Mountain huts, farm co-operatives and survey crews need to move boxes of supplies over ground where a vehicle can't go. They have a van and one trained pilot, and no hangar. They need a folding cargo hexacopter that rides in the van, opens by hand at the roadside and lifts a standard box.

We sell it from a catalogue to small operators, who mend it themselves with hand tools and ISO metric screws. It gets tipped on its side while being carried, and the arms must then stay folded. The pilot must be able to stop all rotors by radio even if the flight controller has failed.

Operators already own the battery packs: 14 cells, 51.8 V, 22 Ah, 6.5 kg, with a case of 186 x 303 x 97 mm and leads at one end.

We have general machining, sheet metal, woodworking, printing and electronics benches, with regular suppliers for castings, forgings, mouldings, extrusions, composites, rubber, springs and wound parts.

| Item | Target or limit |
|---|---|
| Volume | 200 a year |
| Payload | 19.5 kg, in a 400 x 300 x 220 mm box |
| Mass with battery, without payload | 22.5 kg |
| Hover power, full payload | 5,000 W from the pack |
| Peak thrust | 1.6 times loaded weight |
| Folded | 1,200 x 1,100 x 800 mm |
| Open, over the blade tips | 2,600 mm |
| Touchdown, loaded | 1 m/s |
| Weather | -10 to 40 °C, light rain |
| Setting up | one person, one hand tool, 10 minutes |
| Works cost without battery | €7,000 |

---

**What the brief loads**

At the mass limit the aircraft takes off at 42 kg. My mass estimate comes out higher, at 24.6 kg before leads, so I size for 44.1 kg. Each rotor then hovers at 44.1 x 9.81 / 6 = 72 N. I allow 133 N for seconds, which is 1.84 times the weight.

**Six discs inside 2.6 m**

1. *Propellers of 762 mm, with rotor axes 800 mm from the centre.* Neighbouring axes are also 800 mm apart, so the tips clear by 38 mm. The span over the tips is 1,600 + 762 = 2,362 mm. Propellers of 610 mm would shorten the arms, but hover power rises as the diameter falls. Shaft power alone would go from 4.6 to 5.7 kW, past the limit.

2. *Direct drive.* A hover needs about 2.5 N m at 2,900 rpm. An 8120 outer-rotor motor of 100 rpm/V gives 0.095 N m/A:

| | Torque | Current |
|---|---|---|
| Hover | 2.5 N m | 26 A |
| Motor's rating | 3.2 N m | 34 A |
| Peak, for seconds | 6 N m | 63 A |

   On 51.8 V it has 5,180 rpm unloaded, enough for the 4,000 rpm peak. A gearbox would add mass and a wearing part. A sealed 6001-2RS bearing below takes the thrust, and a 6901 above steadies the shaft.

**Folding into a ring**

3. *Each arm folds sideways at 403 mm from the centre, through 115°.* The outer tubes close to a ring, about 1,080 x 975 mm over the guards. Hinges at the hub's rim, 200 mm out, would leave the rotors 580 mm from the centre at the same angle, or 1,300 mm across. Arms that fold downward would hang the pods about 400 mm apart, and with their guards between them the 300 mm box would hardly go in or out of a folded aircraft. The ring has a price: each pod lies across its neighbour's fold, so the arms must be opened together in small steps.

4. *The fold is clamped, and doesn't hang on its pin.* Full thrust puts 133 N x 397 mm = 53 N m on the joint and tries to open its underside. A captive M6 screw sits there, 48.5 mm below the joint's top edge, and sees 1.1 kN, or 980 N once the arm's own weight is taken off. Tightened to 5 N m it gives at least 3 kN. It takes 12 turns of a 5 mm key, the only tool for setting up. A sprung plunger drops behind the screw's head once it is home, and a side hook is the second lock.

5. *Friction holds a stowed arm.* Four conical springs press a plate on the hinge. I estimate 7.5 N m of drag against 5.4 N m from the arm's weight with the aircraft on its side. Oil in the hinge could halve that drag, so a webbing strap goes round the folded pods for carrying. Without any friction an arm would press on it with 5.4 N m / 0.32 m = 17 N. It is 25 mm wide and 4 m long, with a cam buckle, and lies under the guards' upper bands. It is to be supplied with the aircraft, but isn't in the model yet, and stays in the van during flight.

6. *Arm tubes are carbon-fibre epoxy, 30 mm with a 2 mm wall.* They are bought as tube, sawn and drilled. Carbon conducts, and its cut edge could wear through a lead, so the bores' ends are rounded and sealed with epoxy. Aluminium of the same section would add about 0.75 kg to an aircraft already over its limit. Full thrust gives 133 N x 620 mm / 1,155 mm³ = 71 MPa at the root clamp. Phenolic laminate would be cheaper and 0.1 kg lighter, but it breaks near 100 MPa, too close for what keeps the aircraft up. With its modulus of 8 GPa the tip would also rise about 35 mm in hover. The carbon tubes are ordered for at least 400 MPa and 70 GPa in bending, so the tip rises 35 x 8 / 70 = 4 mm.

**Battery above, freight below**

7. *The pack slides in from the rear* on two nylon strips, in a bay 188 mm wide, and a strap holds it. It has 1 mm each side and 4 mm above. The bay is flat laminate with tabs, so it needs no mould.

8. *The box is strapped up against two rubber-faced bars.* Their pads are 314 mm above the floor, so a 220 mm box leaves 94 mm. It goes in over the skid ties, which reach 52 mm. It mustn't rest on them, as 48 N x 188 mm / 36 mm³ = 250 MPa would bend them, so loops of strap between the cargo rails take it first. Its long side lies fore and aft. A release hook would cost mass, and the brief doesn't ask for one.

9. *Four splayed struts, bolted at their ends.* One can be changed with hand tools, once the skid is pulled off. The brace and rail fittings pinch the strut, so there is no hole where it bends most. On slippery ground free feet would spread, and bend the struts to 58 MPa at rest. So two flat aluminium ties, 12 x 1.5 mm, join the left and right feet at the struts' lower bolts, 32 mm up from the skid. That leaves 108 N x sin 25° x 32 mm / 275 mm³ = 5.3 MPa.

**Power, heat and the stop line**

10. *Each pod carries its own controller* on a finned cover under the motor, so only two supply leads and one signal lead cross each fold. They pass a 22 mm way, which also lets the 20.3 mm plug through. Coils in the tubes take up the 60 mm of slack that opening leaves.

11. *The motor is cooled by its own bell.* Sixteen pockets draw air up through the stator. At 2.5 W/K, an estimate, the motor rises 68 K at rated torque, to 108 °C in 40 °C air.

12. *The stop line bypasses the flight controller.* A 12 V permit runs through an arming button and a relay in the radio receiver, in series, to every controller's gate supply. Any break stops the drives. The receiver gets its 5 V through the flight controller, so losing that supply opens the relay and stops them too. Button and relay have plugs of different widths.

**Making 200 a year**

- Plates and bay walls are routed from phenolic laminate; tubes are sawn, and drilled in jigs where they need holes.
- Hinges, pod bases and caps, and leg fittings are milled from 6061-T6. Propeller hubs, straps and latches are 7075-T6.
- Root clamps are sawn from one extruded section, since 24 halves an aircraft make 4,800 a year.
- Only the two hands of blade and the guard get injection moulds, at 1,200 of each a year. The dome is thermoformed over a simple tool.
- The antenna tower, plug holder and cable clamps are printed in PA12, without tooling. Brass inserts are melted into the tower and the cable clamps for their metric screws.
- Motor kit, bearings, avionics, plugs, and the hinge and disc springs are bought.

**Putting it together, and taking it apart**

1. Build each motor and close its controller under the pod.
2. Bond and clamp the hinge halves on the tubes, pass the leads through, clamp the pod on the outer tube and join the arm at its pivot.
3. Build the legs, tie their feet together, and add the deck and battery bay.
4. Screw the lower hub plate, with its power board, on the legs.
5. Lay each arm on its dowel, which sets its roll, and screw its clamps down. Plug it in.
6. Add the top plate and avionics, and test without blades.
7. Fit the dome, then blades paired by weight, then the battery.

In service, the top plate comes off without freeing an arm. A blade comes out after two strap screws.

**Check against the brief**

| Target | Verdict |
|---|---|
| 200 a year | Not shown: the processes and moulds are chosen for it, but hinge halves, pod bases and caps alone make 24 x 200 = 4,800 milled parts a year, and their machine hours have to be worked out |
| Payload 19.5 kg | To be tested: the rotors lift it, but arm flex may upset control |
| 400 x 300 x 220 mm box | Met: 94 mm to the floor, with the operator's own straps |
| 22.5 kg | Missed: about 24.6 kg before leads, so 2.1 kg plus the weight of the leads must come off. The milled pods, hinges and root clamps weigh only about 5 kg together by the same estimate, so plates, bay and legs must be lightened too, and the total checked. The model doesn't have this saving yet, which holds up its release |
| 5,000 W hover | Missed: 6 x (765 shaft + 105 motor + 20 controller loss) = 5.34 kW, by estimate; at 42 kg it would be 5.34 x (42 / 44.1)^1.5 = 4.96 kW, but avionics, lamps and leads add about 50 W, so the mass saving brings it only to the limit, with nothing to spare. Blade or motor losses must therefore come down too, and a hover at 42 kg must then be measured |
| Thrust 1.6 times | To be tested: 1.84 by rotor estimate, with 71 MPa in the arm tubes |
| Folded size | Met: about 1,080 x 975 x 685 mm, within 1,200 x 1,100 x 800 mm |
| Open size | Met: 2,362 mm, under the 2,600 mm allowed |
| Touchdown 1 m/s | Missed: the ties stop the feet from spreading, but the skids' foam gives only 5 mm before the skid fittings touch the ground. If nothing else gives, the load peaks at 44.1 kg x (1 m/s)² / 5 mm + 2 x 433 N = 9.7 kN, 22 times the weight. The struts then see 22 x 5.3 = 117 MPa, past the laminate's 100. Softer feet have to be worked out, and drop-tested with the ties; the model doesn't have them yet, and they too hold up its release |
| 51.8 V pack | Met: it fits the bay, once its leads have our keyed plug |
| -10 to 40 °C, rain | To be tested: the dome's rim is sealed, but the gap between the hub plates is open, and so is the motor; under it only the lower bearing shuts the controller's bay, so that bearing has seals, and the power board in the gap is lacquered, with its sockets masked |
| Arms stay folded on the side | To be tested with the carrying strap on: friction alone gives 7.5 against 5.4 N m, and oil could halve it |
| Independent stop | To be tested on each aircraft, without blades: the relay's line bypasses the flight controller |
| One person, one tool, 10 minutes | One tool: met. One person in 10 minutes: to be tested, with six arms to open together and 72 turns of the key |
| ISO screws, hand tools | Met: blades, struts and arms come off by ISO metric screws; those of the cable keepers and the satellite antenna go into brass inserts, as tapping screws would wear the printed parts |
| €7,000 | Not costed: parts, machine time and assembly have to be priced for 200 a year before release |

One more detail: on the controller the motor sensor has a three-way plug and the pod lamp a two-way one. With alike plugs they could be swapped; the lamp would stay dark, and the motor's temperature wouldn't be read. The test without blades includes each lamp all the same.

design.py (build123d, millimetres) builds the pieces and their assembly, and ends with product, the parts list, where each made piece names the folder of its shop programs. Its other words: bodies: what moves as one, the first standing still; joins: how the copies of a body hold; joints: a tree, each at 0 in the pose drawn; stops: copies that meet at the end of a range; springs: their two ends; cables: drawn only; order: each copy with the way it comes from, and how far; show: about six seconds of the product at work; carries: the load of its use; yearly: how many are made in a year; spec: the ratings, loads, sizes and flows of such a product; drives: what moves each axis; tools: tool points with their payload; balances: it walks, flies, swims or balances. Part 1 of 3:

FILE: design.py
"""Folding cargo hexacopter with 30 inch propellers, folded for transport. The nose points to -y."""

import math

from build123d import *


# ---- Axes ----
ARMS = 6
ARM_Z = 520                 # the plane of the arm tubes above the floor
HINGE_R = 403               # hub centre to the faces of the fold
PIVOT_Y = 25                # the fold's pin stands this far beside the tube
FOLD = 115                  # stowed to straight
OUTER_L = 397               # fold faces to the rotor axis
PROP_R = 381
BLADE_PIVOT = 39            # rotor axis to each blade's pin
STOW = 3.6                  # stowed blades close in by this angle

# ---- Hub ----
PLATE_T = 3
HUB_GAP = 35
FLOOR_Z = ARM_Z - HUB_GAP / 2           # top of the bottom plate
BELLY_Z = FLOOR_Z - PLATE_T
ROOF_Z = ARM_Z + HUB_GAP / 2            # underside of the top plate
TOP_Z = ROOF_Z + PLATE_T
PLATE_R = 190
SHELF_W, SHELF_Y, SHELF_R = 130, -292, 20
TAIL_W, TAIL_Y = 88, 200
HATCH_D = 124               # for the hand that plugs in the avionics
LOOM_Y, LOOM_D, LEAD_D = 100, 20, 10    # cable ways fore and aft, and for single leads
CLAMP_AT = (102, 168)       # two clamps hold each arm
CLAMP_W, CLAMP_L, CLAMP_GAP = 50, 25, 0.5                                   # the clamps' ends are square as sawn
CLAMP_CLEAR, CLAMP_TAPPED = [(6, 20), (-6, -20)], [(-6, 20), (6, -20)]      # turned over, a half brings its threads under the other's holes
CLAMP_HEAD = 8              # the clamp screws' heads stand in the top plate, which comes off without freeing an arm
CLOCK_PIN, CLOCK_L, CLOCK_HOLE = 4, 8, 4.1      # dowels in the inner clamp and in the pod set each tube's roll and reach
NOSE_POSTS = [(s * 48, -278) for s in (1, -1)]
HUB_POSTS = [(s * x, y) for x, y in ((45, -165), (40, 160)) for s in (1, -1)]
M3_CLEAR, M4_CLEAR, M6_CLEAR = 3.4, 4.5, 6.6

# ---- Dome ----
DOME_R, DOME_H, DOME_WALL = 187, 78, 2
SHOULDER_R, SHOULDER_H, SHOULDER_ROUND = 181, 40, 12
CROWN_R, DOME_BULGE = 81, 1.5
RECESS_AT, RECESS_R, RECESS_DRAFT, RECESS_ROUND = 173, 10.5, 4, 3.5
RECESS_ANGLES, RECESS_WALL, RECESS_FLOOR = (30, 150, 270), 1.7, 1.9     # the sheet thins in the recesses
DOME_POST_H, DOME_GAP = 10, 1
DOME_TAPE_W, DOME_TAPE_T = 5, 1.5       # the rim squeezes a foam seal by a third
DOME_SEAT = DOME_POST_H - DOME_GAP      # the recesses' undersides above the rim

# ---- Arm tubes and fold ----
TUBE_D, TUBE_WALL = 30, 2
TUBE_ROOT, TUBE_STOP, TUBE_SEAT = 88, 5, TUBE_D + 0.2       # the fold's sockets are bonded, and take a tube of +-0.1
SOCKET_R, SOCKET_FLAT = 18.5, 18
FORK_L, TONGUE_L, HEAD_L, HEAD_ROUND = 41, 37, 16, 8
WAY_D, WAY_ROUND = 22, 2    # cable way through the fold, with rounded mouths
EAR_Y, EAR_H, EAR_SCREW_Y, EAR_SPOT = 27, 11, 22.5, 6
FORK_SCREWS, TONGUE_SCREWS, LOCK_SCREW, LOCK_HOLE = (35, 23), (30,), 22, 3.1
SLIT_W, SLIT_SAW, SLIT_Y, FORK_SLIT, TONGUE_SLIT = 1, 40, 34, 24, 30      # the last two: where the saw's centre stops
MILL_R = 4.2                # inside corners, for an 8 mm cutter
PRESS = 0.02                # dowels and bushes sit in holes reamed this much under size
PIN_D, LUG_R, TONGUE_H, HEEL_L, RELIEF, REBATE = 6, 6, 20, 14, 5, 5
BUSH_D, BUSH_L, BUSH_FLANGE, BUSH_LIP = 8, 8, 12, 1
# Four conical springs, pressed in by 0.8 mm, push a sliding sleeve and a keyed plate on to the tongue with 4.5 kN: 7.5 N m of friction against a stowed arm's 5.4.
# The plate gives its drag to a dowel in the fork. The nut is locked on the screw's shoulder with 6 N m, and a shim sets the friction
THRUST_T, THRUST_L, THRUST_FIT, SLOT_PLAY, SHIM_T = 1.5, 7, 0.04, 0.4, 0.3
THRUST_PIN_R, THRUST_ANGLE, THRUST_TAIL, THRUST_W, THRUST_PLAY = 10, 172, 12.5, 8, 0.2
SLOT_TOP = TONGUE_H / 2 + BUSH_LIP
SLOT_LOW = -SLOT_TOP - THRUST_T - SLOT_PLAY
CONES, CONE_D, CONE_BORE, CONE_T, CONE_H = 4, 14, 6.4, 1.5, 1.8       # 2 high when free
SHOULDER_L, SHOULDER_THREAD = 45, 9.5
# A captive M6 socket screw under the fold draws its faces together, on the side that the thrust would open.
# 5 N m on a 5 mm key give it 3 kN at least, against 470 N in hover and 980 N at full thrust
DRAW_Y, DRAW_Z, DRAW_LUG_W, DRAW_LUG_LOW = 3, -30.5, 14, -37
DRAW_D, DRAW_L, DRAW_THREAD, DRAW_WAIST, DRAW_PARK = 6, 25, 8, 4.5, 3
DRAW_KEEP = HEAD_L - DRAW_THREAD        # the fork's thread, which keeps the screw; the screw leaves it before it enters the tongue's
DRAW_HEAD, DRAW_HEAD_H, DRAW_KEY = 12, 12, 5
DRAW_TRAVEL = DRAW_L - HEAD_L + DRAW_PARK       # from parked in the fork's thread to tight in the tongue
# A sprung plunger rides on the screw's head and drops behind it once it is home. Until then its knob stands out; after that the screw is shut in, within a third of a turn
PLUNGER_D, PLUNGER_PIN, PLUNGER_DROP, PLUNGER_PLAY, PLUNGER_HEX = 6, 3, 2.5, 0.3, 4
PLUNGER_X = -HEAD_L - DRAW_HEAD_H - PLUNGER_PLAY - PLUNGER_PIN / 2
RIB_T, RIB_L = 8, 35        # the fork's rib, which carries the plunger
RIB_Y = DRAW_Y - DRAW_LUG_W / 2 - RIB_T
# The latch is the second lock. It drops over its pin by itself, and carries no load while the screw is tight
LATCH_X, CATCH_X, LATCH_Y, LATCH_PIN = -9, 7, 25, 5
LATCH_HOLE, LATCH_PLAY = LATCH_PIN + 0.1, 0.5
LATCH_T, LATCH_GAP, LATCH_LUG_H = 7.8, 8.2, 18
LATCH_TIP, LATCH_SWING = 9, 18          # from its heel's stop: at the hook's tip, and free
LATCH_TAIL, LATCH_BACK = -40, 33.5
SPRING_X, SPRING_Y, SPRING_L, SPRING_FREE, SPRING_D, SPRING_WIRE, SPRING_SEAT = -24, 16.5, 14.5, 17, 5.5, 0.7, 6

# Each arm has two limp silicone leads of 12 AWG and a three-core signal lead. They lie side by side at plug, clamp and relief
WIRE_D, SIGNAL_D, POLE_PITCH = 4.5, 3, 11
WIRES = [(POLE_PITCH / 2, WIRE_D), (0, SIGNAL_D), (-POLE_PITCH / 2, WIRE_D)]
WRAP_D, WRAP_Y, WRAP_L = 10, 5, 50      # a stiff nylon wrap leads them over the fold at R30, and stays in both ways
COIL_R, INNER_COIL, OUTER_COIL = 4, (116, 332, 3.25), (70, 280, 2.75)       # service coils in the tubes: from, to, turns

# ---- Pod, about the rotor axis; z = 0 is the tube's axis ----
MOTOR_R = 44
BASE_LOW, BASE_TOP = -20, -0.5
NECK_L, CRADLE_END = 113, 66
CAP_SCREWS = [(-x, s * 22.5) for x in (75, 91) for s in (1, -1)]
CAP_EAR_Y, CAP_EAR_Z, CAP_ROUND = 27.5, 6, 12
CLOCK_X = -100
BAY_X, BAY_R, BAY_Z, DUCT_W, DUCT_END = -2.5, 39.5, -5, 20, 62      # the controller's room; the arm's plug passes the duct
COVER_T, GASKET_T, GASKET_GAP, GASKET_HOLE = 2.5, 1, 0.8, 3.2   # the gasket also keeps the motor's heat from the cover
COVER_TOP = BASE_LOW - GASKET_GAP
COVER_Z = COVER_TOP - COVER_T
FIN_R, FIN_H, FIN_T, FIN_PITCH, FINS = 34, 9, 1.5, 6, 11            # under the pod
DRAIN_X, DRAIN_D = -58, 4                               # lets out what runs in along the tube, ahead of the relief
BOARD_T, ESC_R, STAND_D, STAND_H = 1.6, 38.7, 6, 1
COVER_SCREW_R, COVER_ANGLE, COVER_REAR = 40.7, 40, (-45, 19.5)
ESC_SCREW_R = 34.3
PHASE_R, PHASE_ANGLES, PHASE_WAY = 32.5, (-30, 0, 30), 5.5
STATOR_KEY, KEY_L, KEY_ANGLE, KEY_Z, KEY_PROUD = 3, 6, 30, 20, 1.5      # a dowel keys the stator to its carrier, and another the carrier to the base,
CARRIER_PIN_R, CARRIER_PIN_ANGLE, KEY_PLAY = 24.5, 200, 0.03            # so that the phase pins stand within 0.1 of their places
PHASE_PIN, PHASE_LOW, PHASE_SOCKET, PHASE_SOCKET_H, PHASE_LEG = 3.5, -16, 5, 10, 3      # the stator's pins plug into the board as the cover goes on
ESC_INLET, ESC_POLE = -35, 4.3                          # where the arm's leads end on the board
RELIEF_X, RELIEF_T, RELIEF_W, RELIEF_SQUEEZE, RELIEF_Z = -48, 3, 26, 2, (COVER_TOP + BAY_Z) / 2
RELIEF_GROOVE = 2 * RELIEF_T - 0.4                      # two layers of relief stand in a groove across the duct
SENSOR_T, SENSOR_L, SENSOR_SCREW = 0.7, 13, 1           # a thermistor's lug lies under this one of the motor's screws
SENSOR_TAP, LAMP_TAP = (-11, -20), (-2.5, -20)          # their sockets on the board
LAMP_L, LAMP_W, LAMP_H, LAMP_WAY, LAMP_WAY_D = 16, 56, 8, (-43, 8.6), 2.5       # the lens under the pod's neck
CARRIER_Z, CARRIER_TOP, CARRIER_FOOT, CARRIER_BOLT_R = -2, 30.5, 58, 20.5   # inside the motor
STATOR_D, STATOR_BORE, STATOR_Z, STATOR_H, SLOTS = 81, 54, 4, 20, 36
RING_Z, RING_TOP, RING_BORE, MAGNET_BORE, POLES = 1.5, 29.5, 85, 81.8, 40
BELL_WEB, BELL_TOP, BELL_BEVEL, BELL_SKIRT, SKIRT_BORE = 32, 38, 4.5, 24.5, 82
BELL_FLANGE, BELL_RECESS = 28, 58       # the flange that carries the spigot, and the room for the carrier in it
RING_PRESS = 0.08                       # the ring is shrunk on a whole spigot, 5 long: 0.04 tight at -20 C, and 100 MPa in both at 110 C
VENTS, VENT_W, VENT_R, VENT_H = 16, 10, 35.5, 3     # fan pockets draw air in under the ring and up through the stator; it leaves by a groove under the bevel
VENT_TOP = BELL_TOP - BELL_BEVEL - 0.2
VENT_LOW = VENT_TOP - VENT_H
SHAFT_D, SHAFT_HEAD, SHAFT_HEAD_H, SPACER_D = 12, 16, 3, 15
LOW_BEARING, TOP_BEARING = (28, 8, 17.1), (24, 6, 15.8)  # 6001 and 6901: outside, width, inner ring
TOP_BEARING_Z, CARRIER_LIP = 23, 21
LOW_SEAT, TOP_SEAT = LOW_BEARING[0] - PRESS, TOP_BEARING[0] - PRESS      # N7, for bearings of C4 play: tight to a rise of 62 K in the cool foot and 72 K at the top; retaining compound holds beyond
GUARD_FOOT_T, GUARD_LOW, GUARD_HIGH = 2.5, (60.5, -28), (62.5, 25)
GUARD_RIBS, GUARD_SPAN, GUARD_ROD, GUARD_BAND = (-54, -27, 0, 27, 54), 68, 4.4, (6.5, 2.3)

# ---- Propeller ----
HUB_SCREWS = [(x, y) for x in (12, -12) for y in (12, -12)]
HUB_EAR_H, HUB_BAR_H, HUB_END_R, STRAP_SCREW = 4, 8, 12, 23
# A blade pulls 1.7 kN at 4,000 rpm: 37 MPa beside the bush of its root, and 19 in hover. Blades are paired within 0.2 g, with their bushes in.
ROOT_T, EYE_R, ROOT_L, ROOT_ROUND, ROOT_DRAFT, BLADE_PIN, PIN_L = 12, 11.75, 17, 1.5, 1, 8, 26
EYE_BUSH, BUSH_WAIST, BUSH_WAIST_H, ROOT_SKIN = 12, 11.2, 1.5, 3.6
ROOT_SLOTS, ROOT_SLOT_W = [(8.5, 0, 40), (5.5, 6.6, 40), (5.5, -6.6, 32)], 2.2    # from, across, to
WASHER_T, DISC_GAP = 1, 0.6     # a disc spring, 0.9 high when free, presses each blade with 140 N: 0.4 N m of friction
DISC_D, DISC_BORE, DISC_T, DISC_BITE = 16, 8.2, 0.4, 0.1
HUB_H = HUB_BAR_H + ROOT_T + 2 * WASHER_T + DISC_GAP
STRAP_T, STRAP_FLANGE, STRAP_SOCKET, STRAP_BORE, STRAP_LEAD = 6, 4, 4.3, BLADE_PIN + 0.1, 0.4
PILOT_DEPTH = SHAFT_HEAD_H + 0.3
BLADE_Z = BELL_TOP + HUB_BAR_H + WASHER_T + ROOT_T / 2
BLADE_L = PROP_R - BLADE_PIVOT
CONING = 1
# Station from the pin, leading edge, trailing edge, pitch angle, thickness, thickness of the edges.
BLADE_ROWS = [(3, 10, -10, 0, 10, 5.5), (16, 12.2, -13, 3, 9.2, 4), (26, 15, -18.5, 11, 7.4, 2), (39, 18.5, -25, 19, 5.6, 1.1), (56, 20.5, -29, 21, 4.7, 0.9),
              (80, 22, -30, 19.5, 4.3, 0.9), (112, 22.5, -28.5, 16.5, 4.2, 0.9), (150, 22, -25, 13.5, 4, 0.9), (192, 21, -20.5, 11, 3.6, 0.9), (234, 19, -16, 9.5, 3.2, 0.9),
              (272, 17, -12.5, 8.5, 2.8, 0.9), (302, 14.5, -10, 8, 2.4, 0.9), (325, 11.5, -7.5, 7.3, 2.1, 0.9), (BLADE_L, 8, -5, 7, 1.8, 0.9)]
CAMBER, GATE_FLAT = 0.06, 0.25
HOLDER_AT, HOLDER_T, HOLDER_TOP, HOLDER_LOW, HOLDER_OFF = 250, 20, 80, -30, 102
HOLDER_SLOT = (4, 45, 50, 65)           # across from, to; high from, to

# ---- Landing gear and bay ----
SLEEVE_D, SLEEVE_L = 34, 150
SKID_X, SKID_Z, SKID_D, SKID_L = 352, SLEEVE_D / 2, 18, 548
LEG_Y, SPLAY, STRUT_D, GEAR_WALL = 93, 25, 16, 2
GLUE = 0.1                  # on the diameter of a bonded tube
TEE_W, TEE_STEM, TEE_L, TEE_STOP = 24, 22, 46, 14
TIE_W, TIE_T = 12, 1.5      # flat ties keep the left and right feet from spreading
TEE_EAR, TEE_PINCH, TEE_SLIT = 18, 12.5, 7      # brace and rail tees pinch the strut, which has no hole there: ear, bolt, end of the slit
BRACE_Z, RAIL_Z, BRACE_SLEEVE, BRACE_STOP = 335, 245, 36, 19
FOOT_T, FOOT_L, FOOT_STOP, FOOT_BOLT = 7, 48, 14, 33
FOOT_SCREWS = [(x, y) for x in (-17, 25.5) for y in (6.5, -6.5)]
SADDLE_X, SADDLE_W, SADDLE_H, SADDLE_L, SADDLE_BOLT = 78, 32, 10.5, 16, 12     # the deck's clamps
DECK_Z = BRACE_Z + SADDLE_H
BEARER_W, BEARER_T, BEARER_L, BEARER_PAD = 20, 8, 240, 2     # a box is strapped up against two rubber-faced bars
BEARER_Z = BRACE_Z - SADDLE_H - BEARER_T
DECK_X, DECK_FRONT, DECK_REAR = 168, -150, 176
BOX_X, BOX_FRONT, BOX_REAR, BOX_H, WALL_T = 94, -138, 160, 105, 2
BOX_Z = DECK_Z + PLATE_T
BOX_POSTS = [(s * 101, y) for s in (1, -1) for y in (-138, 150)]
SIDE_TABS, FRONT_TABS, TAB_L, TAB_RELIEF = (-70, 40), (-45, 45), 24, 3
STRAP_Y, STRAP_W, WEB_T, PACK_H = 166, 25, 1.5, 97       # the battery and its strap
RUNNER_X, RUNNER_W, RUNNER_T, RUNNER_RAMP = 87, 10, 4, 14    # it slides in on two strips, ramped at the deck's lip
PLUG_X, PLUG_Y, PLUG_W, PLUG_H = 120, 90, 30, 15
HOLDER_SCREWS = [(PLUG_X + 9, PLUG_Y + s * 23) for s in (1, -1)]

# ---- Avionics ----
TOWER_Y, TOWER_H, TOWER_BASE, TOWER_BASE_T, TOWER_SCREW = -233, 100, 60, 8, 33
TOWER_FOOT, TOWER_NECK, TOWER_NECK_Z, TOWER_RING_D = 42, 30, 82, 56
GNSS_SCREW_R, GNSS_ANGLES = 23.5, (0, 120, 240)
WHIP_AT = (-186, -76)
PANEL_T, PANEL_BEND, PANEL_H, PANEL_FOOT, PANEL_WAY = 2.5, 2.5, 87, 24, 10
PANEL_SCREWS = [(s * 25, 184) for s in (1, -1)]
RADIO_SCREWS = [(s * 30, 45) for s in (1, -1)]
RADIO_LOW, RADIO_PORTS, SMA_D, SMA_L, STUB_L = 5, [(s * 30, 8) for s in (1, -1)], 6.35, 7, 45      # two stub antennas hang on its SMA sockets
CAMERA_Y, CAMERA_W, CAMERA_L, CAMERA_DROP = -256, 50, 56, 88
CHEEK_FLANGE, CHEEK_BOLTS = 20, [(15, s * 16) for s in (1, -1)]
CAMERA_BOLTS = [(s * x, CAMERA_Y + y) for s in (1, -1) for x, y in CHEEK_BOLTS]
CAMERA_SCREWS = [(s * 14, -52) for s in (1, -1)]
CAMERA_WAY = (6, -205)
CHEEK_ROUND, CHEEK_SLOT = 12, (-72, 30, 8)      # the slot's height, length and width
BUTTON_AT = (42, -205)      # the arming button
POWER_R, POWER_POST_H, POWER_POST_R, POWER_ANGLES = 56, 10, 56, (90, 210, 330)    # under the dome
POWER_Z = FLOOR_Z + POWER_POST_H
ARM_SOCKET_L, ARM_SOCKET_H, ARM_PLUG_L, ARM_PLUG_W, ARM_PLUG_H = 9, 8, 16, 18, 8        # with its pins the plug passes a circle of 20.3, and so the fold's way
MAIN_ANGLE, MAIN_PAD_R, MAIN_HOLE, MAIN_PITCH = 30, 6, 5.5, 13
TAP_R, TAP_ANGLES, SIGNAL_TAP, STOP_TAPS = 45, (330, 150), (0, 45), [(s * 4.2, -54.5) for s in (1, -1)]
ARM_PAD_R, ARM_HOLE, ARM_PIN_L, SIGNAL_PITCH = 47, 4, 5, 2.6
# A saddle and its keeper squeeze each arm's leads, and the keeper's nose lies over the plug
GRIP_R, GRIP_L, GRIP_W, GRIP_SCREW_Y, GRIP_SQUEEZE = 74, 12, 32, 12, 0.5
WIRE_Z = POWER_Z + BOARD_T + ARM_SOCKET_H + ARM_PLUG_H / 2 - ARM_Z      # above the tube's axis
KEEPER_GAP, KEEPER_T = 0.2, 3
KEEPER_H = ARM_PLUG_H / 2 + KEEPER_GAP + KEEPER_T
KEEPER_INSERT, GNSS_INSERT = (3, 4.6, 5.7), (2, 3.6, 4)     # threaded inserts in printed parts: thread, outside, length. Their holes are printed 4 and 3.2 wide, and drawn as the hot inserts leave them
DAMPERS = [(x, y) for x in (22, -22) for y in (70, -70)]
DAMPER_H, DAMPER_TAP, TRAY_W, TRAY_L = 12, 4, 64, 156       # on its gel mounts the tray swings at 18 Hz, far below the rotors' 48
TRAY_Z = TOP_Z + DAMPER_H
COAX_WAY = (-152, -68)

UP = (Align.CENTER, Align.CENTER, Align.MIN)
DOWN = (Align.CENTER, Align.CENTER, Align.MAX)
FLIP = Rot(180, 0, 0)


def sin(degrees):
    return math.sin(math.radians(degrees))


def cos(degrees):
    return math.cos(math.radians(degrees))


def tan(degrees):
    return math.tan(math.radians(degrees))


def polar(r, angle):
    return r * cos(angle), r * sin(angle)


def turned(point, angle):
    x, y = point
    return x * cos(angle) - y * sin(angle), x * sin(angle) + y * cos(angle)


def leg_x(z):
    """Where the struts' axes lie at that height."""
    return SKID_X - (z - SKID_Z) * tan(SPLAY)


def along_leg(z):
    """From the skid's axis up a strut to that height."""
    return (z - SKID_Z) / cos(SPLAY)


def outline(corners):
    """A face through corners (x, y) or (x, y, radius)."""
    spots, runs, edges = [Vector(*c[:2]) for c in corners], [], []
    for k, (corner, here) in enumerate(zip(corners, spots)):
        back, on = (spots[k - 1] - here).normalized(), (spots[(k + 1) % len(spots)] - here).normalized()
        radius, half = (corner[2] if len(corner) > 2 else 0), back.get_angle(on) / 2
        reach = radius / tan(half)
        runs.append((here + back * reach, here + (back + on).normalized() * (radius / sin(half) - radius) if radius else None, here + on * reach))
    for (start, middle, end), following in zip(runs, runs[1:] + runs[:1]):
        if middle is not None:
            edges.append(Edge.make_three_point_arc(start, middle, end))
        if (following[0] - end).length > 1e-4:
            edges.append(Edge.make_line(end, following[0]))
    face = Face(Wire(edges))
    return face if face.normal_at().Z > 0 else -face


def both_y(corners):
    """Corners on the +y side, and their mirror image."""
    return corners + [(c[0], -c[1], *c[2:]) for c in corners[::-1] if c[1]]


def both_x(corners):
    """Corners on the +x side, and their mirror image."""
    return corners + [(-c[0], *c[1:]) for c in corners[::-1] if c[0]]


def prism(face, low, high, plane=Plane.XY, mode=Mode.ADD):
    extrude(plane.offset(low) * face, amount=high - low, dir=plane.z_dir, mode=mode)


def holes(points, d, low, high, plane=Plane.XY):
    with Locations(plane.offset(low)), Locations(*points):
        Cylinder(d / 2, high - low, align=UP, mode=Mode.SUBTRACT)


def lathe(corners, arc=360, start=0, mode=Mode.ADD):
    """Revolves corners (r, z) about Z."""
    revolve(Rot(0, 0, start) * (Plane.XZ * outline(corners)), Axis.Z, arc, mode=mode)


def ring(bore, d, high):
    with BuildPart() as piece:
        Cylinder(d / 2, high, align=UP)
        holes([(0, 0)], bore, 0, high)
    return piece.part


# ================= Hub =================
CLAMP_SCREWS, ROOF_SCREWS = ([turned((r + x, y), 360 / ARMS * k) for k in range(ARMS) for r in CLAMP_AT for x, y in pair] for pair in (CLAMP_CLEAR, CLAMP_TAPPED))
ROOT_PINS = [polar(CLAMP_AT[0], 360 / ARMS * k) for k in range(ARMS)]
DOME_POSTS = [polar(RECESS_AT, a) for a in RECESS_ANGLES]
POWER_POSTS = [polar(POWER_POST_R, a) for a in POWER_ANGLES]
LEG_SCREWS = [(s * (leg_x(BELLY_Z) + x), s * (t * LEG_Y + y)) for s in (1, -1) for t in (1, -1) for x, y in FOOT_SCREWS]
GRIP_SCREWS = [(0, s * GRIP_SCREW_Y) for s in (1, -1)]
SADDLE_FEET = [turned((GRIP_R, y), 360 / ARMS * k) for k in range(ARMS) for _, y in GRIP_SCREWS]
TOP_HOLES = {M4_CLEAR: ROOF_SCREWS + DOME_POSTS, CLAMP_HEAD: CLAMP_SCREWS, M3_CLEAR: NOSE_POSTS + HUB_POSTS + DAMPERS, 6.5: [WHIP_AT], LEAD_D: [(0, TOWER_Y), COAX_WAY]}
BOTTOM_HOLES = {M4_CLEAR: CLAMP_SCREWS + LEG_SCREWS, M3_CLEAR: NOSE_POSTS + HUB_POSTS + POWER_POSTS + HOLDER_SCREWS + PANEL_SCREWS + CAMERA_BOLTS + SADDLE_FEET,
                CLOCK_HOLE: ROOT_PINS, 7.2: [BUTTON_AT], LEAD_D: [CAMERA_WAY]}


def hub_outline(ear):
    """The round hub with the shelf at its nose, and one ear."""
    with BuildSketch() as sketch:
        Circle(PLATE_R)
        add(outline(both_x([(SHELF_W / 2, 0), (SHELF_W / 2, SHELF_Y, SHELF_R)])))
        add(ear)
        fillet([v for v in sketch.vertices() if abs(math.hypot(v.X, v.Y) - PLATE_R) < 0.01 and v.X < PLATE_R - 1], 5)
    return sketch.face()


def make_top_plate():
    x, y = WHIP_AT
    with BuildPart() as plate:
        prism(hub_outline(outline([(0, y - 17), (x - 11, y - 17, 6), (x - 11, y + 23, 6), (0, y + 23)])), 0, PLATE_T)
        with BuildSketch():
            Circle(HATCH_D / 2)
            with Locations((0, LOOM_Y), (0, -LOOM_Y)):
                Circle(LOOM_D / 2)
            with Locations((0, TOWER_Y)):
                with PolarLocations(TOWER_SCREW + 3, 4):
                    SlotCenterToCenter(14, M3_CLEAR)
                with PolarLocations(42, 4, 45):
                    SlotCenterToCenter(22, M3_CLEAR)
        extrude(amount=PLATE_T, mode=Mode.SUBTRACT)
        for d, points in TOP_HOLES.items():
            holes(points, d, 0, PLATE_T)
    return plate.part


def make_bottom_plate():
    with BuildPart() as plate:
        prism(hub_outline(outline(both_x([(TAIL_W / 2, 0), (TAIL_W / 2, TAIL_Y, 4)]))), 0, PLATE_T)
        for d, points in BOTTOM_HOLES.items():
            holes(points, d, 0, PLATE_T)
    return plate.part


def clamp_section(d=TUBE_D, width=CLAMP_W, high=HUB_GAP / 2):
    """Half a tube clamp; the tube's axis is the origin."""
    with BuildSketch() as sketch:
        add(outline(both_x([(width / 2, CLAMP_GAP / 2, 0.5), (width / 2, high, 1)])))
        Circle(d / 2, mode=Mode.SUBTRACT)
    return sketch.face()


def make_root_clamp():
    with BuildPart() as clamp:
        prism(clamp_section(), -CLAMP_L / 2, CLAMP_L / 2, Plane.YZ)
        for points, d in ((CLAMP_CLEAR, M4_CLEAR), (CLAMP_TAPPED, 4), ([(0, 0)], CLOCK_PIN - PRESS)):
            holes(points, d, 0, HUB_GAP / 2)
    return clamp.part


def dome_body(inset, skirt=0):
    """The dome as a solid, less a skin of that thickness; a skirt carries its side on below the rim."""
    lean = (DOME_R - SHOULDER_R) / SHOULDER_H
    shoulder, crown = (SHOULDER_R - inset * 0.8, SHOULDER_H - inset * 0.55), (CROWN_R - inset * 0.1, DOME_H - inset)
    with BuildPart() as body:
        with BuildSketch(Plane.XZ) as section:
            with BuildLine():
                Polyline(crown, (0, crown[1]), (0, -skirt), (DOME_R - inset + lean * skirt, -skirt), shoulder)
                SagittaArc(crown, shoulder, DOME_BULGE)
            make_face()
            fillet(section.vertices().sort_by_distance((*shoulder, 0))[0], SHOULDER_ROUND - inset)
        revolve(axis=Axis.Z)
        thinned = inset / DOME_WALL * RECESS_WALL
        floor, r = DOME_SEAT + RECESS_FLOOR * (1 - inset / DOME_WALL), RECESS_R + thinned
        for angle in RECESS_ANGLES:
            with BuildPart(mode=Mode.SUBTRACT) as recess:
                with BuildSketch(Plane.XY.offset(floor).rotated((0, 0, angle))):
                    with Locations((RECESS_AT + 20, 0)):
                        SlotCenterToCenter(40, 2 * r)
                extrude(amount=DOME_H / 1.5, taper=-RECESS_DRAFT)
                fillet(recess.edges().group_by(Axis.Z)[0], RECESS_ROUND + 0.7 * thinned)
            fillet(body.edges(Select.NEW), RECESS_ROUND - inset)
    return body.part


def make_dome():
    with BuildPart() as dome:
        add(dome_body(0))
        add(dome_body(DOME_WALL, 1), mode=Mode.SUBTRACT)
        holes(DOME_POSTS, M4_CLEAR, DOME_SEAT - 1, DOME_SEAT + RECESS_FLOOR + 1)
    return dome.part


def make_tray():
    with BuildPart() as tray:
        prism(outline(both_x([(TRAY_W / 2, -TRAY_L / 2, 8), (TRAY_W / 2, TRAY_L / 2, 8)])), 0, WALL_T)
        holes(DAMPERS, M3_CLEAR, 0, WALL_T)
    return tray.part


def make_power_board():
    with BuildPart() as board:
        prism(outline([polar(POWER_R / cos(30), 30 + 60 * k) for k in range(ARMS)]), 0, BOARD_T)
        holes(POWER_POSTS, 3.2, 0, BOARD_T)
        holes([turned((MAIN_PAD_R, s * MAIN_PITCH / 2), MAIN_ANGLE) for s in (1, -1)], MAIN_HOLE, 0, BOARD_T)
        holes([turned((ARM_PAD_R, s * POLE_PITCH / 2), 60 * k) for s in (1, -1) for k in range(ARMS)], ARM_HOLE, 0, BOARD_T)
    return board.part


def lead_grooves():
    """Along X, on z = 0, in the piece being built."""
    for y, d in WIRES:
        holes([(y, 0)], d - GRIP_SQUEEZE, -GRIP_L / 2, GRIP_L / 2, Plane.YZ)


def make_cable_saddle():
    """Stands on the bottom plate; the origin is the middle of its top."""
    low, arch = FLOOR_Z - ARM_Z - WIRE_Z, GRIP_SCREW_Y - 4
    with BuildPart() as saddle:
        prism(outline(both_x([(GRIP_W / 2, 0), (GRIP_W / 2, low), (arch, low), (arch, -7, 4)])), -GRIP_L / 2, GRIP_L / 2, Plane.YZ)
        lead_grooves()
        holes(GRIP_SCREWS, M3_CLEAR, low, 0)
        for start in (low, -KEEPER_INSERT[2]):
            holes(GRIP_SCREWS, KEEPER_INSERT[1] - PRESS, start, start + KEEPER_INSERT[2])
    return saddle.part


def make_plug_keeper():
    nose, back, under = ARM_PAD_R - ARM_SOCKET_L / 2 - GRIP_R, GRIP_L / 2, KEEPER_H - KEEPER_T
    with BuildPart() as keeper:
        prism(outline(both_y([(back, GRIP_W / 2), (-back, GRIP_W / 2), (-2 * back, ARM_PLUG_W / 2, 4), (nose, ARM_PLUG_W / 2, 3)])), under, KEEPER_H)
        Box(GRIP_L, GRIP_W, under, align=UP)
        lead_grooves()
        holes(GRIP_SCREWS, M3_CLEAR, 0, KEEPER_H)
    return keeper.part


# ================= Arms and fold =================
THRUST_PIN = polar(THRUST_PIN_R, THRUST_ANGLE)      # from the pivot
INNER_TUBE_L = HINGE_R - TUBE_STOP - TUBE_ROOT
OUTER_TUBE_L = OUTER_L - TUBE_STOP - CRADLE_END
INNER_CLOCK, OUTER_CLOCK = HINGE_R - TUBE_STOP - CLAMP_AT[0], OUTER_L - TUBE_STOP + CLOCK_X


def arm_tube(length, clock):
    """Along X from the end that sits in the fold. A screw keeps it from turning there, and a dowel at the far end."""
    with BuildPart() as tube:
        with BuildSketch(Plane.YZ):
            Circle(TUBE_D / 2)
            Circle(TUBE_D / 2 - TUBE_WALL, mode=Mode.SUBTRACT)
        extrude(amount=length)
        holes([(LOCK_SCREW - TUBE_STOP, 0)], LOCK_HOLE, 0, TUBE_D)
        holes([(clock, 0)], CLOCK_HOLE, -TUBE_D, 0)
    return tube.part


def make_inner_tube():
    return arm_tube(INNER_TUBE_L, INNER_CLOCK)


def make_outer_tube():
    return arm_tube(OUTER_TUBE_L, OUTER_CLOCK)


def socket_section(rib=False):
    """Across a fold's socket, in y and z: round, with two flats and the clamp's ear, and near the fork's head with the plunger's rib."""
    with BuildSketch() as sketch:
        Circle(SOCKET_R)
        Rectangle(3 * SOCKET_R, 2 * SOCKET_FLAT, mode=Mode.INTERSECT)
        add(outline(both_y([(0, EAR_H / 2), (-EAR_Y, EAR_H / 2, 1)])))
        fillet([v for v in sketch.vertices() if abs(math.hypot(v.X, v.Y) - SOCKET_R) < 0.01 and abs(abs(v.Y) - EAR_H / 2) < 0.01], MILL_R)
        if rib:
            add(outline([(RIB_Y, 0), (RIB_Y, DRAW_LUG_LOW), (RIB_Y + RIB_T, DRAW_LUG_LOW), (RIB_Y + RIB_T, 0)]))
            fillet([v for v in sketch.vertices() if abs(abs(v.X - RIB_Y - RIB_T / 2) - RIB_T / 2) < 0.01 and DRAW_LUG_LOW < v.Y < 0], MILL_R)
    return sketch.face()


def socket(way, length, screws, slit_end):
    """The slit socket for a tube that comes from +X (way = 1) or -X, added to the head being built."""
    across = Plane(origin=(0, 0, 0), x_dir=(0, 1, 0), z_dir=(1, 0, 0))
    prism(socket_section(), *sorted((way * HEAD_L, way * length)), across)
    r, lead, rim = TUBE_SEAT / 2, 0.5, WAY_D / 2 + WAY_ROUND
    bore = [(-lead, 0), (-lead, rim), (0, rim), (0, WAY_D / 2, WAY_ROUND), (TUBE_STOP, WAY_D / 2), (TUBE_STOP, r), (length - lead, r), (length, r + lead), (length, 0)]
    revolve(outline([(way * x, *rest) for x, *rest in bore]), Axis.X, mode=Mode.SUBTRACT)
    saw, near, far = SLIT_SAW / 2, way * (slit_end - SLIT_SAW / 2), way * 2 * length
    prism(outline([(far, saw - SLIT_Y), (near, saw - SLIT_Y, saw), (near, -SLIT_Y), (far, -SLIT_Y)]), -SLIT_W / 2, SLIT_W / 2, mode=Mode.SUBTRACT)
    spots = [(way * x, -EAR_SCREW_Y) for x in screws]
    holes(spots, EAR_SPOT, EAR_H / 2, SOCKET_FLAT)
    holes(spots, M3_CLEAR, 0, EAR_H / 2)
    holes(spots, 3, -EAR_H / 2, 0)
    holes([(way * LOCK_SCREW, 0)], 3, 0, SOCKET_FLAT)


def fork_plan():
    reach = LUG_R / tan(22.5)
    return outline([(0, SOCKET_R), (-HEAD_L, SOCKET_R), (-HEAD_L, -EAR_Y), (-LUG_R, -PIVOT_Y - LUG_R, 6), (reach, -PIVOT_Y - LUG_R, LUG_R), (0, reach - PIVOT_Y - LUG_R, MILL_R)])


def fork_slot(depth):
    """Between the pin's lugs, in x and z."""
    return outline([(HEAD_L, SLOT_TOP, 3.2), (-depth, SLOT_TOP, 3.2), (-depth, SLOT_LOW, 3.2), (HEAD_L, SLOT_LOW, 3.2)])


def draw_lug(way):
    """The fork's lug runs on into the plunger's rib."""
    near, far = DRAW_Y - DRAW_LUG_W / 2, DRAW_Y + DRAW_LUG_W / 2
    back = [(HEAD_L, near, 1)] if way > 0 else [(-HEAD_L, near), (-RIB_L, near), (-RIB_L, RIB_Y), (2 - HEAD_L, RIB_Y, 4), (2 - HEAD_L + RIB_T, near, 10)]
    return outline([(0, near), (0, far), (way * HEAD_L, far, 1), *back])


def latch_lug(way):
    return outline([(0, SOCKET_R), (way * 4 if way < 0 else 1, LATCH_Y + LUG_R, 5), (way * HEAD_L, LATCH_Y + LUG_R, 5), (way * HEAD_L, SOCKET_R)])


def head_with_lugs(head, way):
    """Rounds the head's latch side, and adds the pair of lugs there and the draw screw's lug below."""
    fillet(head.edges().filter_by(Axis.X).group_by(Axis.Y)[-1], HEAD_ROUND)
    prism(latch_lug(way), LATCH_GAP / 2, LATCH_LUG_H / 2)
    prism(latch_lug(way), -LATCH_LUG_H / 2, -LATCH_GAP / 2)
    holes([(LATCH_X if way < 0 else CATCH_X, LATCH_Y)], LATCH_PIN - PRESS, -LATCH_LUG_H / 2, LATCH_LUG_H / 2)
    prism(draw_lug(way), DRAW_LUG_LOW, -SOCKET_FLAT)
    holes([(DRAW_Y, DRAW_Z)], DRAW_D, -HEAD_L, HEAD_L, Plane.YZ)


def make_hinge_fork():
    """The hub's half of the fold; the origin is the middle of its face."""
    with BuildPart() as fork:
        prism(fork_plan(), -SOCKET_FLAT, SOCKET_FLAT)
        head_with_lugs(fork, -1)
        prism(fork_slot(HEAD_L), SOCKET_R, 2 * PIVOT_Y, Plane.XZ, Mode.SUBTRACT)
        prism(fork_slot(REBATE), SOCKET_R - RELIEF, SOCKET_R, Plane.XZ, Mode.SUBTRACT)
        holes([(0, -PIVOT_Y)], PIN_D, SLOT_TOP, SOCKET_FLAT)
        holes([(0, -PIVOT_Y)], BUSH_D, -SOCKET_FLAT, SLOT_LOW)
        holes([(THRUST_PIN[0], THRUST_PIN[1] - PIVOT_Y)], CLOCK_PIN - PRESS, -SOCKET_FLAT, SLOT_LOW)
        holes([(DRAW_Y, DRAW_Z)], M6_CLEAR, DRAW_KEEP - HEAD_L, 0, Plane.YZ)
        prism(socket_section(rib=True), -RIB_L, -HEAD_L, Plane.YZ)
        holes([(PLUNGER_X, DRAW_Z)], PLUNGER_D, -RIB_Y - RIB_T, -RIB_Y, Plane.XZ)
        socket(-1, FORK_L, FORK_SCREWS, FORK_SLIT)
        holes([(SPRING_X, 0)], SPRING_SEAT, -SOCKET_R - 1, -SPRING_Y, Plane.XZ)
    return fork.part


def make_thrust_plate():
    """The tongue's bush turns on it; its forked tail lies along X, round the dowel."""
    with BuildPart() as plate:
        with BuildSketch() as sketch:
            Circle(BUSH_FLANGE / 2)
            Rectangle(THRUST_TAIL, THRUST_W, align=(Align.MIN, Align.CENTER))
            fillet(sketch.vertices().filter_by_position(Axis.X, 1, BUSH_FLANGE / 2 - 0.1), 2)
            with Locations((THRUST_TAIL, 0)):
                SlotCenterToCenter(2 * (THRUST_TAIL - THRUST_PIN_R), CLOCK_PIN + THRUST_PLAY, mode=Mode.SUBTRACT)
            Circle((PIN_D + THRUST_PLAY) / 2, mode=Mode.SUBTRACT)
        extrude(amount=THRUST_T)
    return plate.part


def tongue_head():
    return outline([(0, SOCKET_R), (0, RELIEF - SOCKET_R), (RELIEF, -SOCKET_R), (HEAD_L, -SOCKET_R), (HEAD_L, SOCKET_R)])


def tongue_plan():
    """The eye round the pin, and the heel that meets the fork when the arm is stowed."""
    r = PIVOT_Y - SOCKET_R
    heel, nose = turned((-HEEL_L, r), FOLD), polar(r / cos((FOLD - 45) / 2), (FOLD + 225) / 2)
    return outline([(0, 0), (0, r / cos(45) - PIVOT_Y, MILL_R), (nose[0], nose[1] - PIVOT_Y, r), (heel[0], heel[1] - PIVOT_Y, 2),
                    (HEAD_L - 2.5, -EAR_Y, MILL_R), (HEAD_L, -EAR_Y), (HEAD_L, 0)])


def make_hinge_tongue():
    """The pod's half of the fold. A wire insert lines the draw screw's thread"""
    with BuildPart() as tongue:
        prism(tongue_head(), -SOCKET_FLAT, SOCKET_FLAT)
        head_with_lugs(tongue, 1)
        prism(tongue_plan(), -TONGUE_H / 2, TONGUE_H / 2)
        holes([(0, -PIVOT_Y)], BUSH_D - PRESS, -TONGUE_H / 2, TONGUE_H / 2)
        socket(1, TONGUE_L, TONGUE_SCREWS, TONGUE_SLIT)
    return tongue.part


LATCH_BELLY = LATCH_Y + (SOCKET_R - LATCH_Y + (LATCH_X - LATCH_TAIL) * sin(LATCH_SWING)) / cos(LATCH_SWING)     # the tail meets the fork at full swing


def latch_plan():
    """Thumb lever, heel, throat and lead-in. The hook's land is an arc about the pivot, on which no load can lift it."""
    land, throat = CATCH_X - LATCH_X + LATCH_PIN / 2 + LATCH_PLAY, LATCH_Y + 3
    hook, tip = LATCH_X + land, LATCH_Y - land * sin(LATCH_TIP)
    with BuildSketch() as plan:
        add(outline([(LATCH_TAIL, LATCH_BELLY), (-18, LATCH_BELLY, 3), (-13, 19.8, 4), (-4, SOCKET_R), (-1, SOCKET_R), (3, throat, 2), (CATCH_X, throat), (CATCH_X, tip),
                     (hook + 3, tip, 1), (hook + 10.5, LATCH_BACK - 3, 1), (hook + 5, LATCH_BACK + 1.5, 4), (0, LATCH_BACK + 1.5, 20), (-20, LATCH_BACK, 20), (LATCH_TAIL, LATCH_BACK, 2)]))
        with BuildSketch(mode=Mode.SUBTRACT):
            add(outline([(CATCH_X - 1, tip - 1), (hook + 1, tip - 1), (hook + 1, throat), (CATCH_X - 1, throat)]))
            with Locations(Pos(LATCH_X, LATCH_Y) * Rot(0, 0, 180)):
                Circle(land, mode=Mode.INTERSECT)
        fillet(plan.vertices().sort_by_distance((hook, throat, 0))[0], 1.8)
    return plan.face()


def make_latch():
    with BuildPart() as latch:
        prism(latch_plan(), -LATCH_T / 2, LATCH_T / 2)
        holes([(LATCH_X, LATCH_Y)], LATCH_HOLE, -LATCH_T / 2, LATCH_T / 2)
        holes([(SPRING_X, 0)], SPRING_SEAT, -SPRING_Y - SPRING_L, -LATCH_BELLY + 1, Plane.XZ)
    return latch.part


def make_latch_spring():
    return ring(SPRING_D - 2 * SPRING_WIRE, SPRING_D, SPRING_L)


# ================= Pod =================
COVER_SCREWS = [(x, s * y) for x, y in (polar(COVER_SCREW_R, COVER_ANGLE), COVER_REAR) for s in (1, -1)]
ESC_SCREWS = [(BAY_X, s * ESC_SCREW_R) for s in (1, -1)]
PHASES = [polar(PHASE_R, a) for a in PHASE_ANGLES]
CARRIER_BOLTS = [polar(CARRIER_BOLT_R, 45 + 90 * k) for k in range(4)]
CARRIER_PIN = polar(CARRIER_PIN_R, CARRIER_PIN_ANGLE)
KEY_PLANE = Plane(origin=(0, 0, KEY_Z), x_dir=(0, 0, 1), z_dir=(*polar(1, KEY_ANGLE), 0))
KEY_FOOT = STATOR_BORE / 2 + KEY_PROUD - KEY_L
KEY_DEPTH, CARRIER_PIN_DEPTH = KEY_L - KEY_PROUD + 1, BAY_Z + KEY_L + 1 - CARRIER_Z
LIGHTENING, LIGHTENING_D = [polar(CARRIER_BOLT_R, 90 * k) for k in range(4)], 9
SHAFT_WAY, COVER_TAP, CARRIER_TAP = 22, 10, 9
NECK = [(-70, CAP_EAR_Y, 4), (-96, CAP_EAR_Y, 4), (-104, SOCKET_R, 6), (-NECK_L, SOCKET_R)]


def drop(centre, r, tail):
    """A circle on the X axis, drawn out to the corners of a tail on its -x side."""
    x, y = tail[0][0] - centre, tail[0][1]
    touch = math.degrees(math.atan2(y, x) - math.acos(r / math.hypot(x, y)))
    return outline(both_y([(centre + r, r * tan(touch / 2), r), *tail]))


def base_plan():
    return drop(0, MOTOR_R, [(-57, 22, 8), *NECK])


def controller_bay():
    with BuildSketch() as sketch:
        with Locations((BAY_X, 0)):
            Circle(BAY_R)
        SlotCenterPoint((-DUCT_END / 2, 0), (-DUCT_END, 0), DUCT_W)
        fillet([v for v in sketch.vertices() if abs(math.hypot(v.X - BAY_X, v.Y) - BAY_R) < 0.01 and v.X < 0], 3)
    return sketch.face()


def relief_groove():
    with BuildSketch() as sketch:
        with Locations((RELIEF_X, 0)):
            SlotCenterToCenter(RELIEF_W, RELIEF_GROOVE, rotation=90)
    return sketch.face()


def cradle():
    """The tube's seat, closed by a ball end."""
    r = TUBE_D / 2
    revolve(outline([(-NECK_L - 1, 0), (-NECK_L - 1, r), (r - CRADLE_END, r, r), (r - CRADLE_END, 0)]), Axis.X, mode=Mode.SUBTRACT)


def make_pod_base():
    with BuildPart() as base:
        prism(base_plan(), BASE_LOW, BASE_TOP)
        cradle()
        prism(controller_bay(), BASE_LOW, BAY_Z, mode=Mode.SUBTRACT)
        prism(relief_groove(), BASE_LOW, BAY_Z, mode=Mode.SUBTRACT)
        holes([(0, 0)], CARRIER_FOOT, CARRIER_Z, BASE_TOP)
        holes([CARRIER_PIN], STATOR_KEY - PRESS, BAY_Z, CARRIER_Z)
        holes([(0, 0)], SHAFT_WAY, BAY_Z, BASE_TOP)
        holes(CARRIER_BOLTS, M4_CLEAR, BAY_Z, BASE_TOP)
        holes(PHASES, PHASE_WAY, BAY_Z, BASE_TOP)
        holes(COVER_SCREWS, 3, BASE_LOW, BASE_LOW + COVER_TAP + 2)
        holes(CAP_SCREWS, 4, BASE_LOW, BASE_TOP)
        holes([(CLOCK_X, 0)], CLOCK_PIN - PRESS, BASE_LOW, BASE_TOP)
    return base.part


def cap_ears():
    return drop(-CRADLE_END, SOCKET_R, NECK)

def cap_back():
    return outline(both_y([(SOCKET_R - CRADLE_END, SOCKET_R, SOCKET_R), (-NECK_L, SOCKET_R)]))


def make_pod_cap():
    with BuildPart() as cap:
        prism(cap_back(), CAP_EAR_Z, SOCKET_R)
        fillet([e for e in cap.edges().group_by(Axis.Z)[-1] if e.center().X > 1 - NECK_L], CAP_ROUND)
        prism(cap_ears(), -BASE_TOP, CAP_EAR_Z)
        cradle()
        holes(CAP_SCREWS, M4_CLEAR, 0, CAP_EAR_Z)
    return cap.part


def make_stator_carrier():
    """Both bearings go in from below; the lower one passes the rotor's thrust to its shoulder, and the pod's base shuts it in."""
    low_d, low_w, top_d, top_w, lead = LOW_SEAT, LOW_BEARING[1], TOP_SEAT, TOP_BEARING[1], 0.5
    seat, foot, lip = STATOR_BORE / 2 - 0.02, CARRIER_FOOT / 2 - 0.03, CARRIER_LIP / 2
    with BuildPart() as carrier:
        lathe([(low_d / 2 + lead, CARRIER_Z), (foot - lead, CARRIER_Z), (foot, CARRIER_Z + lead), (foot, STATOR_Z), (seat, STATOR_Z), (seat, CARRIER_TOP - 1), (seat - 1, CARRIER_TOP),
               (lip, CARRIER_TOP), (lip, TOP_BEARING_Z + top_w), (top_d / 2, TOP_BEARING_Z + top_w), (top_d / 2, CARRIER_Z + low_w + lead), (top_d / 2 + lead, CARRIER_Z + low_w),
               (low_d / 2, CARRIER_Z + low_w), (low_d / 2, CARRIER_Z + lead)])
        holes(LIGHTENING, LIGHTENING_D, CARRIER_Z, CARRIER_TOP)
        holes(CARRIER_BOLTS, 4, CARRIER_Z, CARRIER_Z + CARRIER_TAP + 2.5)
        holes([CARRIER_PIN], STATOR_KEY + KEY_PLAY, CARRIER_Z, CARRIER_Z + CARRIER_PIN_DEPTH)
        holes([(0, 0)], STATOR_KEY - PRESS, STATOR_BORE / 2 - KEY_DEPTH, STATOR_BORE / 2, KEY_PLANE)
    return carrier.part


VENT_SPOTS = [polar(VENT_R, 360 / VENTS * k) for k in range(VENTS)]


def make_rotor_cap():
    """Chilled, it takes the warmed magnet ring up to its shoulder, with retaining compound. The two are then balanced by putty in the pockets."""
    spigot, skirt, recess, lead = (RING_BORE + RING_PRESS) / 2, SKIRT_BORE / 2, BELL_RECESS / 2, 0.4
    with BuildPart() as cap:
        lathe([(SHAFT_D / 2, BELL_WEB), (recess, BELL_WEB), (recess, BELL_FLANGE), (skirt, BELL_FLANGE), (skirt, BELL_SKIRT), (spigot - lead, BELL_SKIRT), (spigot, BELL_SKIRT + lead),
               (spigot, RING_TOP), (MOTOR_R, RING_TOP), (MOTOR_R, VENT_LOW), (VENT_R, VENT_LOW), (VENT_R, VENT_TOP), (MOTOR_R, VENT_TOP),
               (MOTOR_R, BELL_TOP - BELL_BEVEL), (MOTOR_R - BELL_BEVEL, BELL_TOP), (SHAFT_D / 2 + lead, BELL_TOP), (SHAFT_D / 2, BELL_TOP - lead)])
        holes(VENT_SPOTS, VENT_W, BELL_FLANGE, VENT_TOP)
        holes(HUB_SCREWS, 3, BELL_WEB, BELL_TOP)
    return cap.part


SHAFT_LOW, SHAFT_PRESS, SHAFT_TAP = CARRIER_Z + 0.3, 0.03, 11


def make_motor_shaft():
    """Pressed into the cap from above; its head is the propeller hub's pilot."""
    r, tight, head, top = SHAFT_D / 2, (SHAFT_D + SHAFT_PRESS) / 2, SHAFT_HEAD / 2 - 0.02, BELL_TOP + SHAFT_HEAD_H
    with BuildPart() as shaft:
        lathe([(0, SHAFT_LOW), (r - 0.5, SHAFT_LOW), (r, SHAFT_LOW + 0.5), (r, BELL_WEB), (tight, BELL_WEB), (tight, BELL_TOP), (head, BELL_TOP), (head, top - 0.5), (head - 0.5, top), (0, top)])
        holes([(0, 0)], 5, SHAFT_LOW, SHAFT_LOW + SHAFT_TAP + 2.5)
    return shaft.part


SPACER_BORE = SHAFT_D + 0.1
SPACER_L = TOP_BEARING_Z - CARRIER_Z - LOW_BEARING[1]
COLLAR_L = BELL_WEB - TOP_BEARING_Z - TOP_BEARING[1]


def make_bearing_spacer():
    return ring(SPACER_BORE, SPACER_D, SPACER_L)


def make_rotor_collar():
    return ring(SPACER_BORE, SPACER_D, COLLAR_L)


def cover_plan():
    return drop(0, MOTOR_R, [(-57, 22, 8), (-78, 13, 6)])


def cover_section(width):
    """The extrusion, in y and z: a plate with fins below."""
    fins = [((k - (FINS - 1) / 2) * FIN_PITCH + s * FIN_T / 2, z) for k in range(FINS) for s, z in ((-1, 0), (-1, -FIN_H), (1, -FIN_H), (1, 0))]
    return outline([(-width / 2, COVER_T), (-width / 2, 0), *fins, (width / 2, 0), (width / 2, COVER_T)])


def make_controller_cover():
    """The controller's heat sink: 20 W raise it by 27 K in hover, and 34 W by 46 K at the rated current."""
    with BuildPart() as cover:
        prism(cover_section(2 * MOTOR_R), -FIN_R - 1, FIN_R + 1, Plane.YZ)
        Cylinder(FIN_R, 4 * FIN_H, mode=Mode.INTERSECT)
        prism(cover_plan(), 0, COVER_T)
        holes(COVER_SCREWS, M3_CLEAR, 0, COVER_T)
        holes(ESC_SCREWS, 3, 0, COVER_T)
        holes([(DRAIN_X, 0)], DRAIN_D, 0, COVER_T)
        holes([LAMP_WAY], LAMP_WAY_D, 0, COVER_T)
    return cover.part


def make_cover_gasket():
    with BuildPart() as gasket:
        prism(cover_plan(), 0, GASKET_T)
        prism(controller_bay(), 0, GASKET_T, mode=Mode.SUBTRACT)
        prism(relief_groove(), 0, GASKET_T, mode=Mode.SUBTRACT)
        holes(COVER_SCREWS, GASKET_HOLE, 0, GASKET_T)
    return gasket.part


def make_cable_relief():
    # The cover squeezes it round the arm's leads: it seals the bay, and passes their push and pull to its groove
    with BuildPart() as relief:
        with BuildSketch():
            RectangleRounded(RELIEF_W, BAY_Z - COVER_TOP + RELIEF_SQUEEZE, 0.5)
        extrude(amount=RELIEF_T)
        for y, d in WIRES:
            holes([(y, 0)], d, 0, RELIEF_T)
    return relief.part


def make_controller_board():
    with BuildPart() as board:
        with Locations((BAY_X, 0)):
            Cylinder(ESC_R, BOARD_T, align=UP)
        holes(ESC_SCREWS, 3.2, 0, BOARD_T)
        holes(PHASES, PHASE_LEG, 0, BOARD_T)
    return board.part


GUARD_FOOT_Z = COVER_Z - GUARD_FOOT_T
GUARD_KNEE = (MOTOR_R + 4, GUARD_FOOT_Z + GUARD_FOOT_T / 2)


def rod(d, start, end):
    """A rod with ball ends."""
    start, end = Vector(start), Vector(end)
    r, length = d / 2, (end - start).length
    return Plane(origin=start, z_dir=end - start) * Solid.revolve(Plane.XZ * outline([(0, -r), (r, -r, r), (r, length + r, r), (0, length + r)]), 360, Axis.Z)


def make_guard():
    # The cage widens upward by 2 mm so that it leaves the mould
    (low_r, low_z), (high_r, high_z), (knee_r, knee_z) = GUARD_LOW, GUARD_HIGH, GUARD_KNEE
    hoop_r, span, (wide, half) = low_r - 2.1, GUARD_RIBS[-1], GUARD_BAND
    hoop_z = knee_z + (low_z - knee_z) * (hoop_r - knee_r) / (low_r - knee_r)
    with BuildPart() as guard:
        top = GUARD_FOOT_Z + GUARD_FOOT_T
        lathe([(35, GUARD_FOOT_Z), (knee_r + 1, GUARD_FOOT_Z), (knee_r + 1, top), (35, top)], 2 * span + 8, -span - 4)
        lathe([(high_r + x, high_z + z, 1.2) for x, z in ((0.1, -half), (wide, -half), (wide, half), (0.1, half))], 2 * GUARD_SPAN, -GUARD_SPAN)
        lathe([(hoop_r + x, hoop_z + z, 1.6) for x, z in ((-1.6, -1.6), (1.6, -1.6), (1.6, 1.6), (-1.6, 1.6))], 2 * span, -span)
        for angle in GUARD_RIBS:
            side = Plane.XY.rotated((0, 0, angle))
            upright = Vector(high_r - low_r, 0, high_z - low_z)
            with BuildSketch(side * Plane(origin=(low_r, 0, low_z), x_dir=(0, 1, 0), z_dir=upright).location):
                RegularPolygon(GUARD_ROD / 2, 6)
            extrude(amount=upright.length + 0.4)
            add(side * rod(GUARD_ROD - 0.6, (knee_r - 1, 0, knee_z + 0.3), (low_r - 0.3, 0, low_z + 0.1)))
            loft([side.offset(z) * outline(both_y([(MOTOR_R + inner, w), (outer, w)])) for z, inner, outer, w in ((knee_z - 0.5, 1.2, 55, 1.2), (-8, 1.6, 47.5, 0.9))])
        holes(COVER_SCREWS[:2], M3_CLEAR, GUARD_FOOT_Z, top)
    return guard.part


# ================= Propeller =================
PINS = [(0, BLADE_PIVOT), (0, -BLADE_PIVOT)]
STRAP_SCREWS = [(0, STRAP_SCREW), (0, -STRAP_SCREW)]
HUB_END = (HUB_END_R, BLADE_PIVOT + HUB_END_R, HUB_END_R)


def dogbone(waist):
    """Corners from the middle of the +x side to the rounded +y end, repeated on all four quarters."""
    side = [*waist, HUB_END]
    return outline(both_x([(x, -y, r) for x, y, r in side[::-1] if y] + side))


def hub_ears():
    return dogbone([(13.5, 0, 6), (17, 8, 4), (17, 16, 4), (HUB_END_R, 22, MILL_R)])


def hub_bar():
    return dogbone([(8.5, 14, 6), (HUB_END_R, 18, 4)])


def hub_posts():
    """Their flanks are the blades' stops."""
    return [Pos(0, y) * outline(both_x([(7, -4, 4), (7, 4, 4)])) for _, y in STRAP_SCREWS]


def make_propeller_hub():
    with BuildPart() as hub:
        prism(hub_ears(), 0, HUB_EAR_H)
        prism(hub_bar(), 0, HUB_BAR_H)
        for post in hub_posts():
            prism(post, HUB_BAR_H, HUB_H)
        holes([(0, 0)], SHAFT_HEAD, 0, PILOT_DEPTH)
        holes(HUB_SCREWS, M3_CLEAR, 0, HUB_EAR_H)
        holes(STRAP_SCREWS, 4, 0, HUB_H)
        holes(PINS, BLADE_PIN - PRESS, 0, HUB_BAR_H)
    return hub.part


def strap_plan():
    return dogbone([(8, 19, 10), (HUB_END_R, 28, 10)])


def strap_rib():
    return outline(both_x([(6.5, -BLADE_PIVOT - 6.5, 6.5), (6.5, BLADE_PIVOT + 6.5, 6.5)]))


def make_propeller_strap():
    with BuildPart() as strap:
        prism(strap_plan(), 0, STRAP_FLANGE)
        prism(strap_rib(), STRAP_FLANGE, STRAP_T)
        holes(STRAP_SCREWS, M4_CLEAR, 0, STRAP_T)
        holes(PINS, STRAP_BORE, 0, STRAP_SOCKET)
        with Locations(*PINS):
            Cone(STRAP_BORE / 2 + STRAP_LEAD, STRAP_BORE / 2, STRAP_LEAD, align=UP, mode=Mode.SUBTRACT)
    return strap.part


def make_blade_washer():
    return ring(BLADE_PIN + 0.3, 2 * EYE_R - 1.5, WASHER_T)
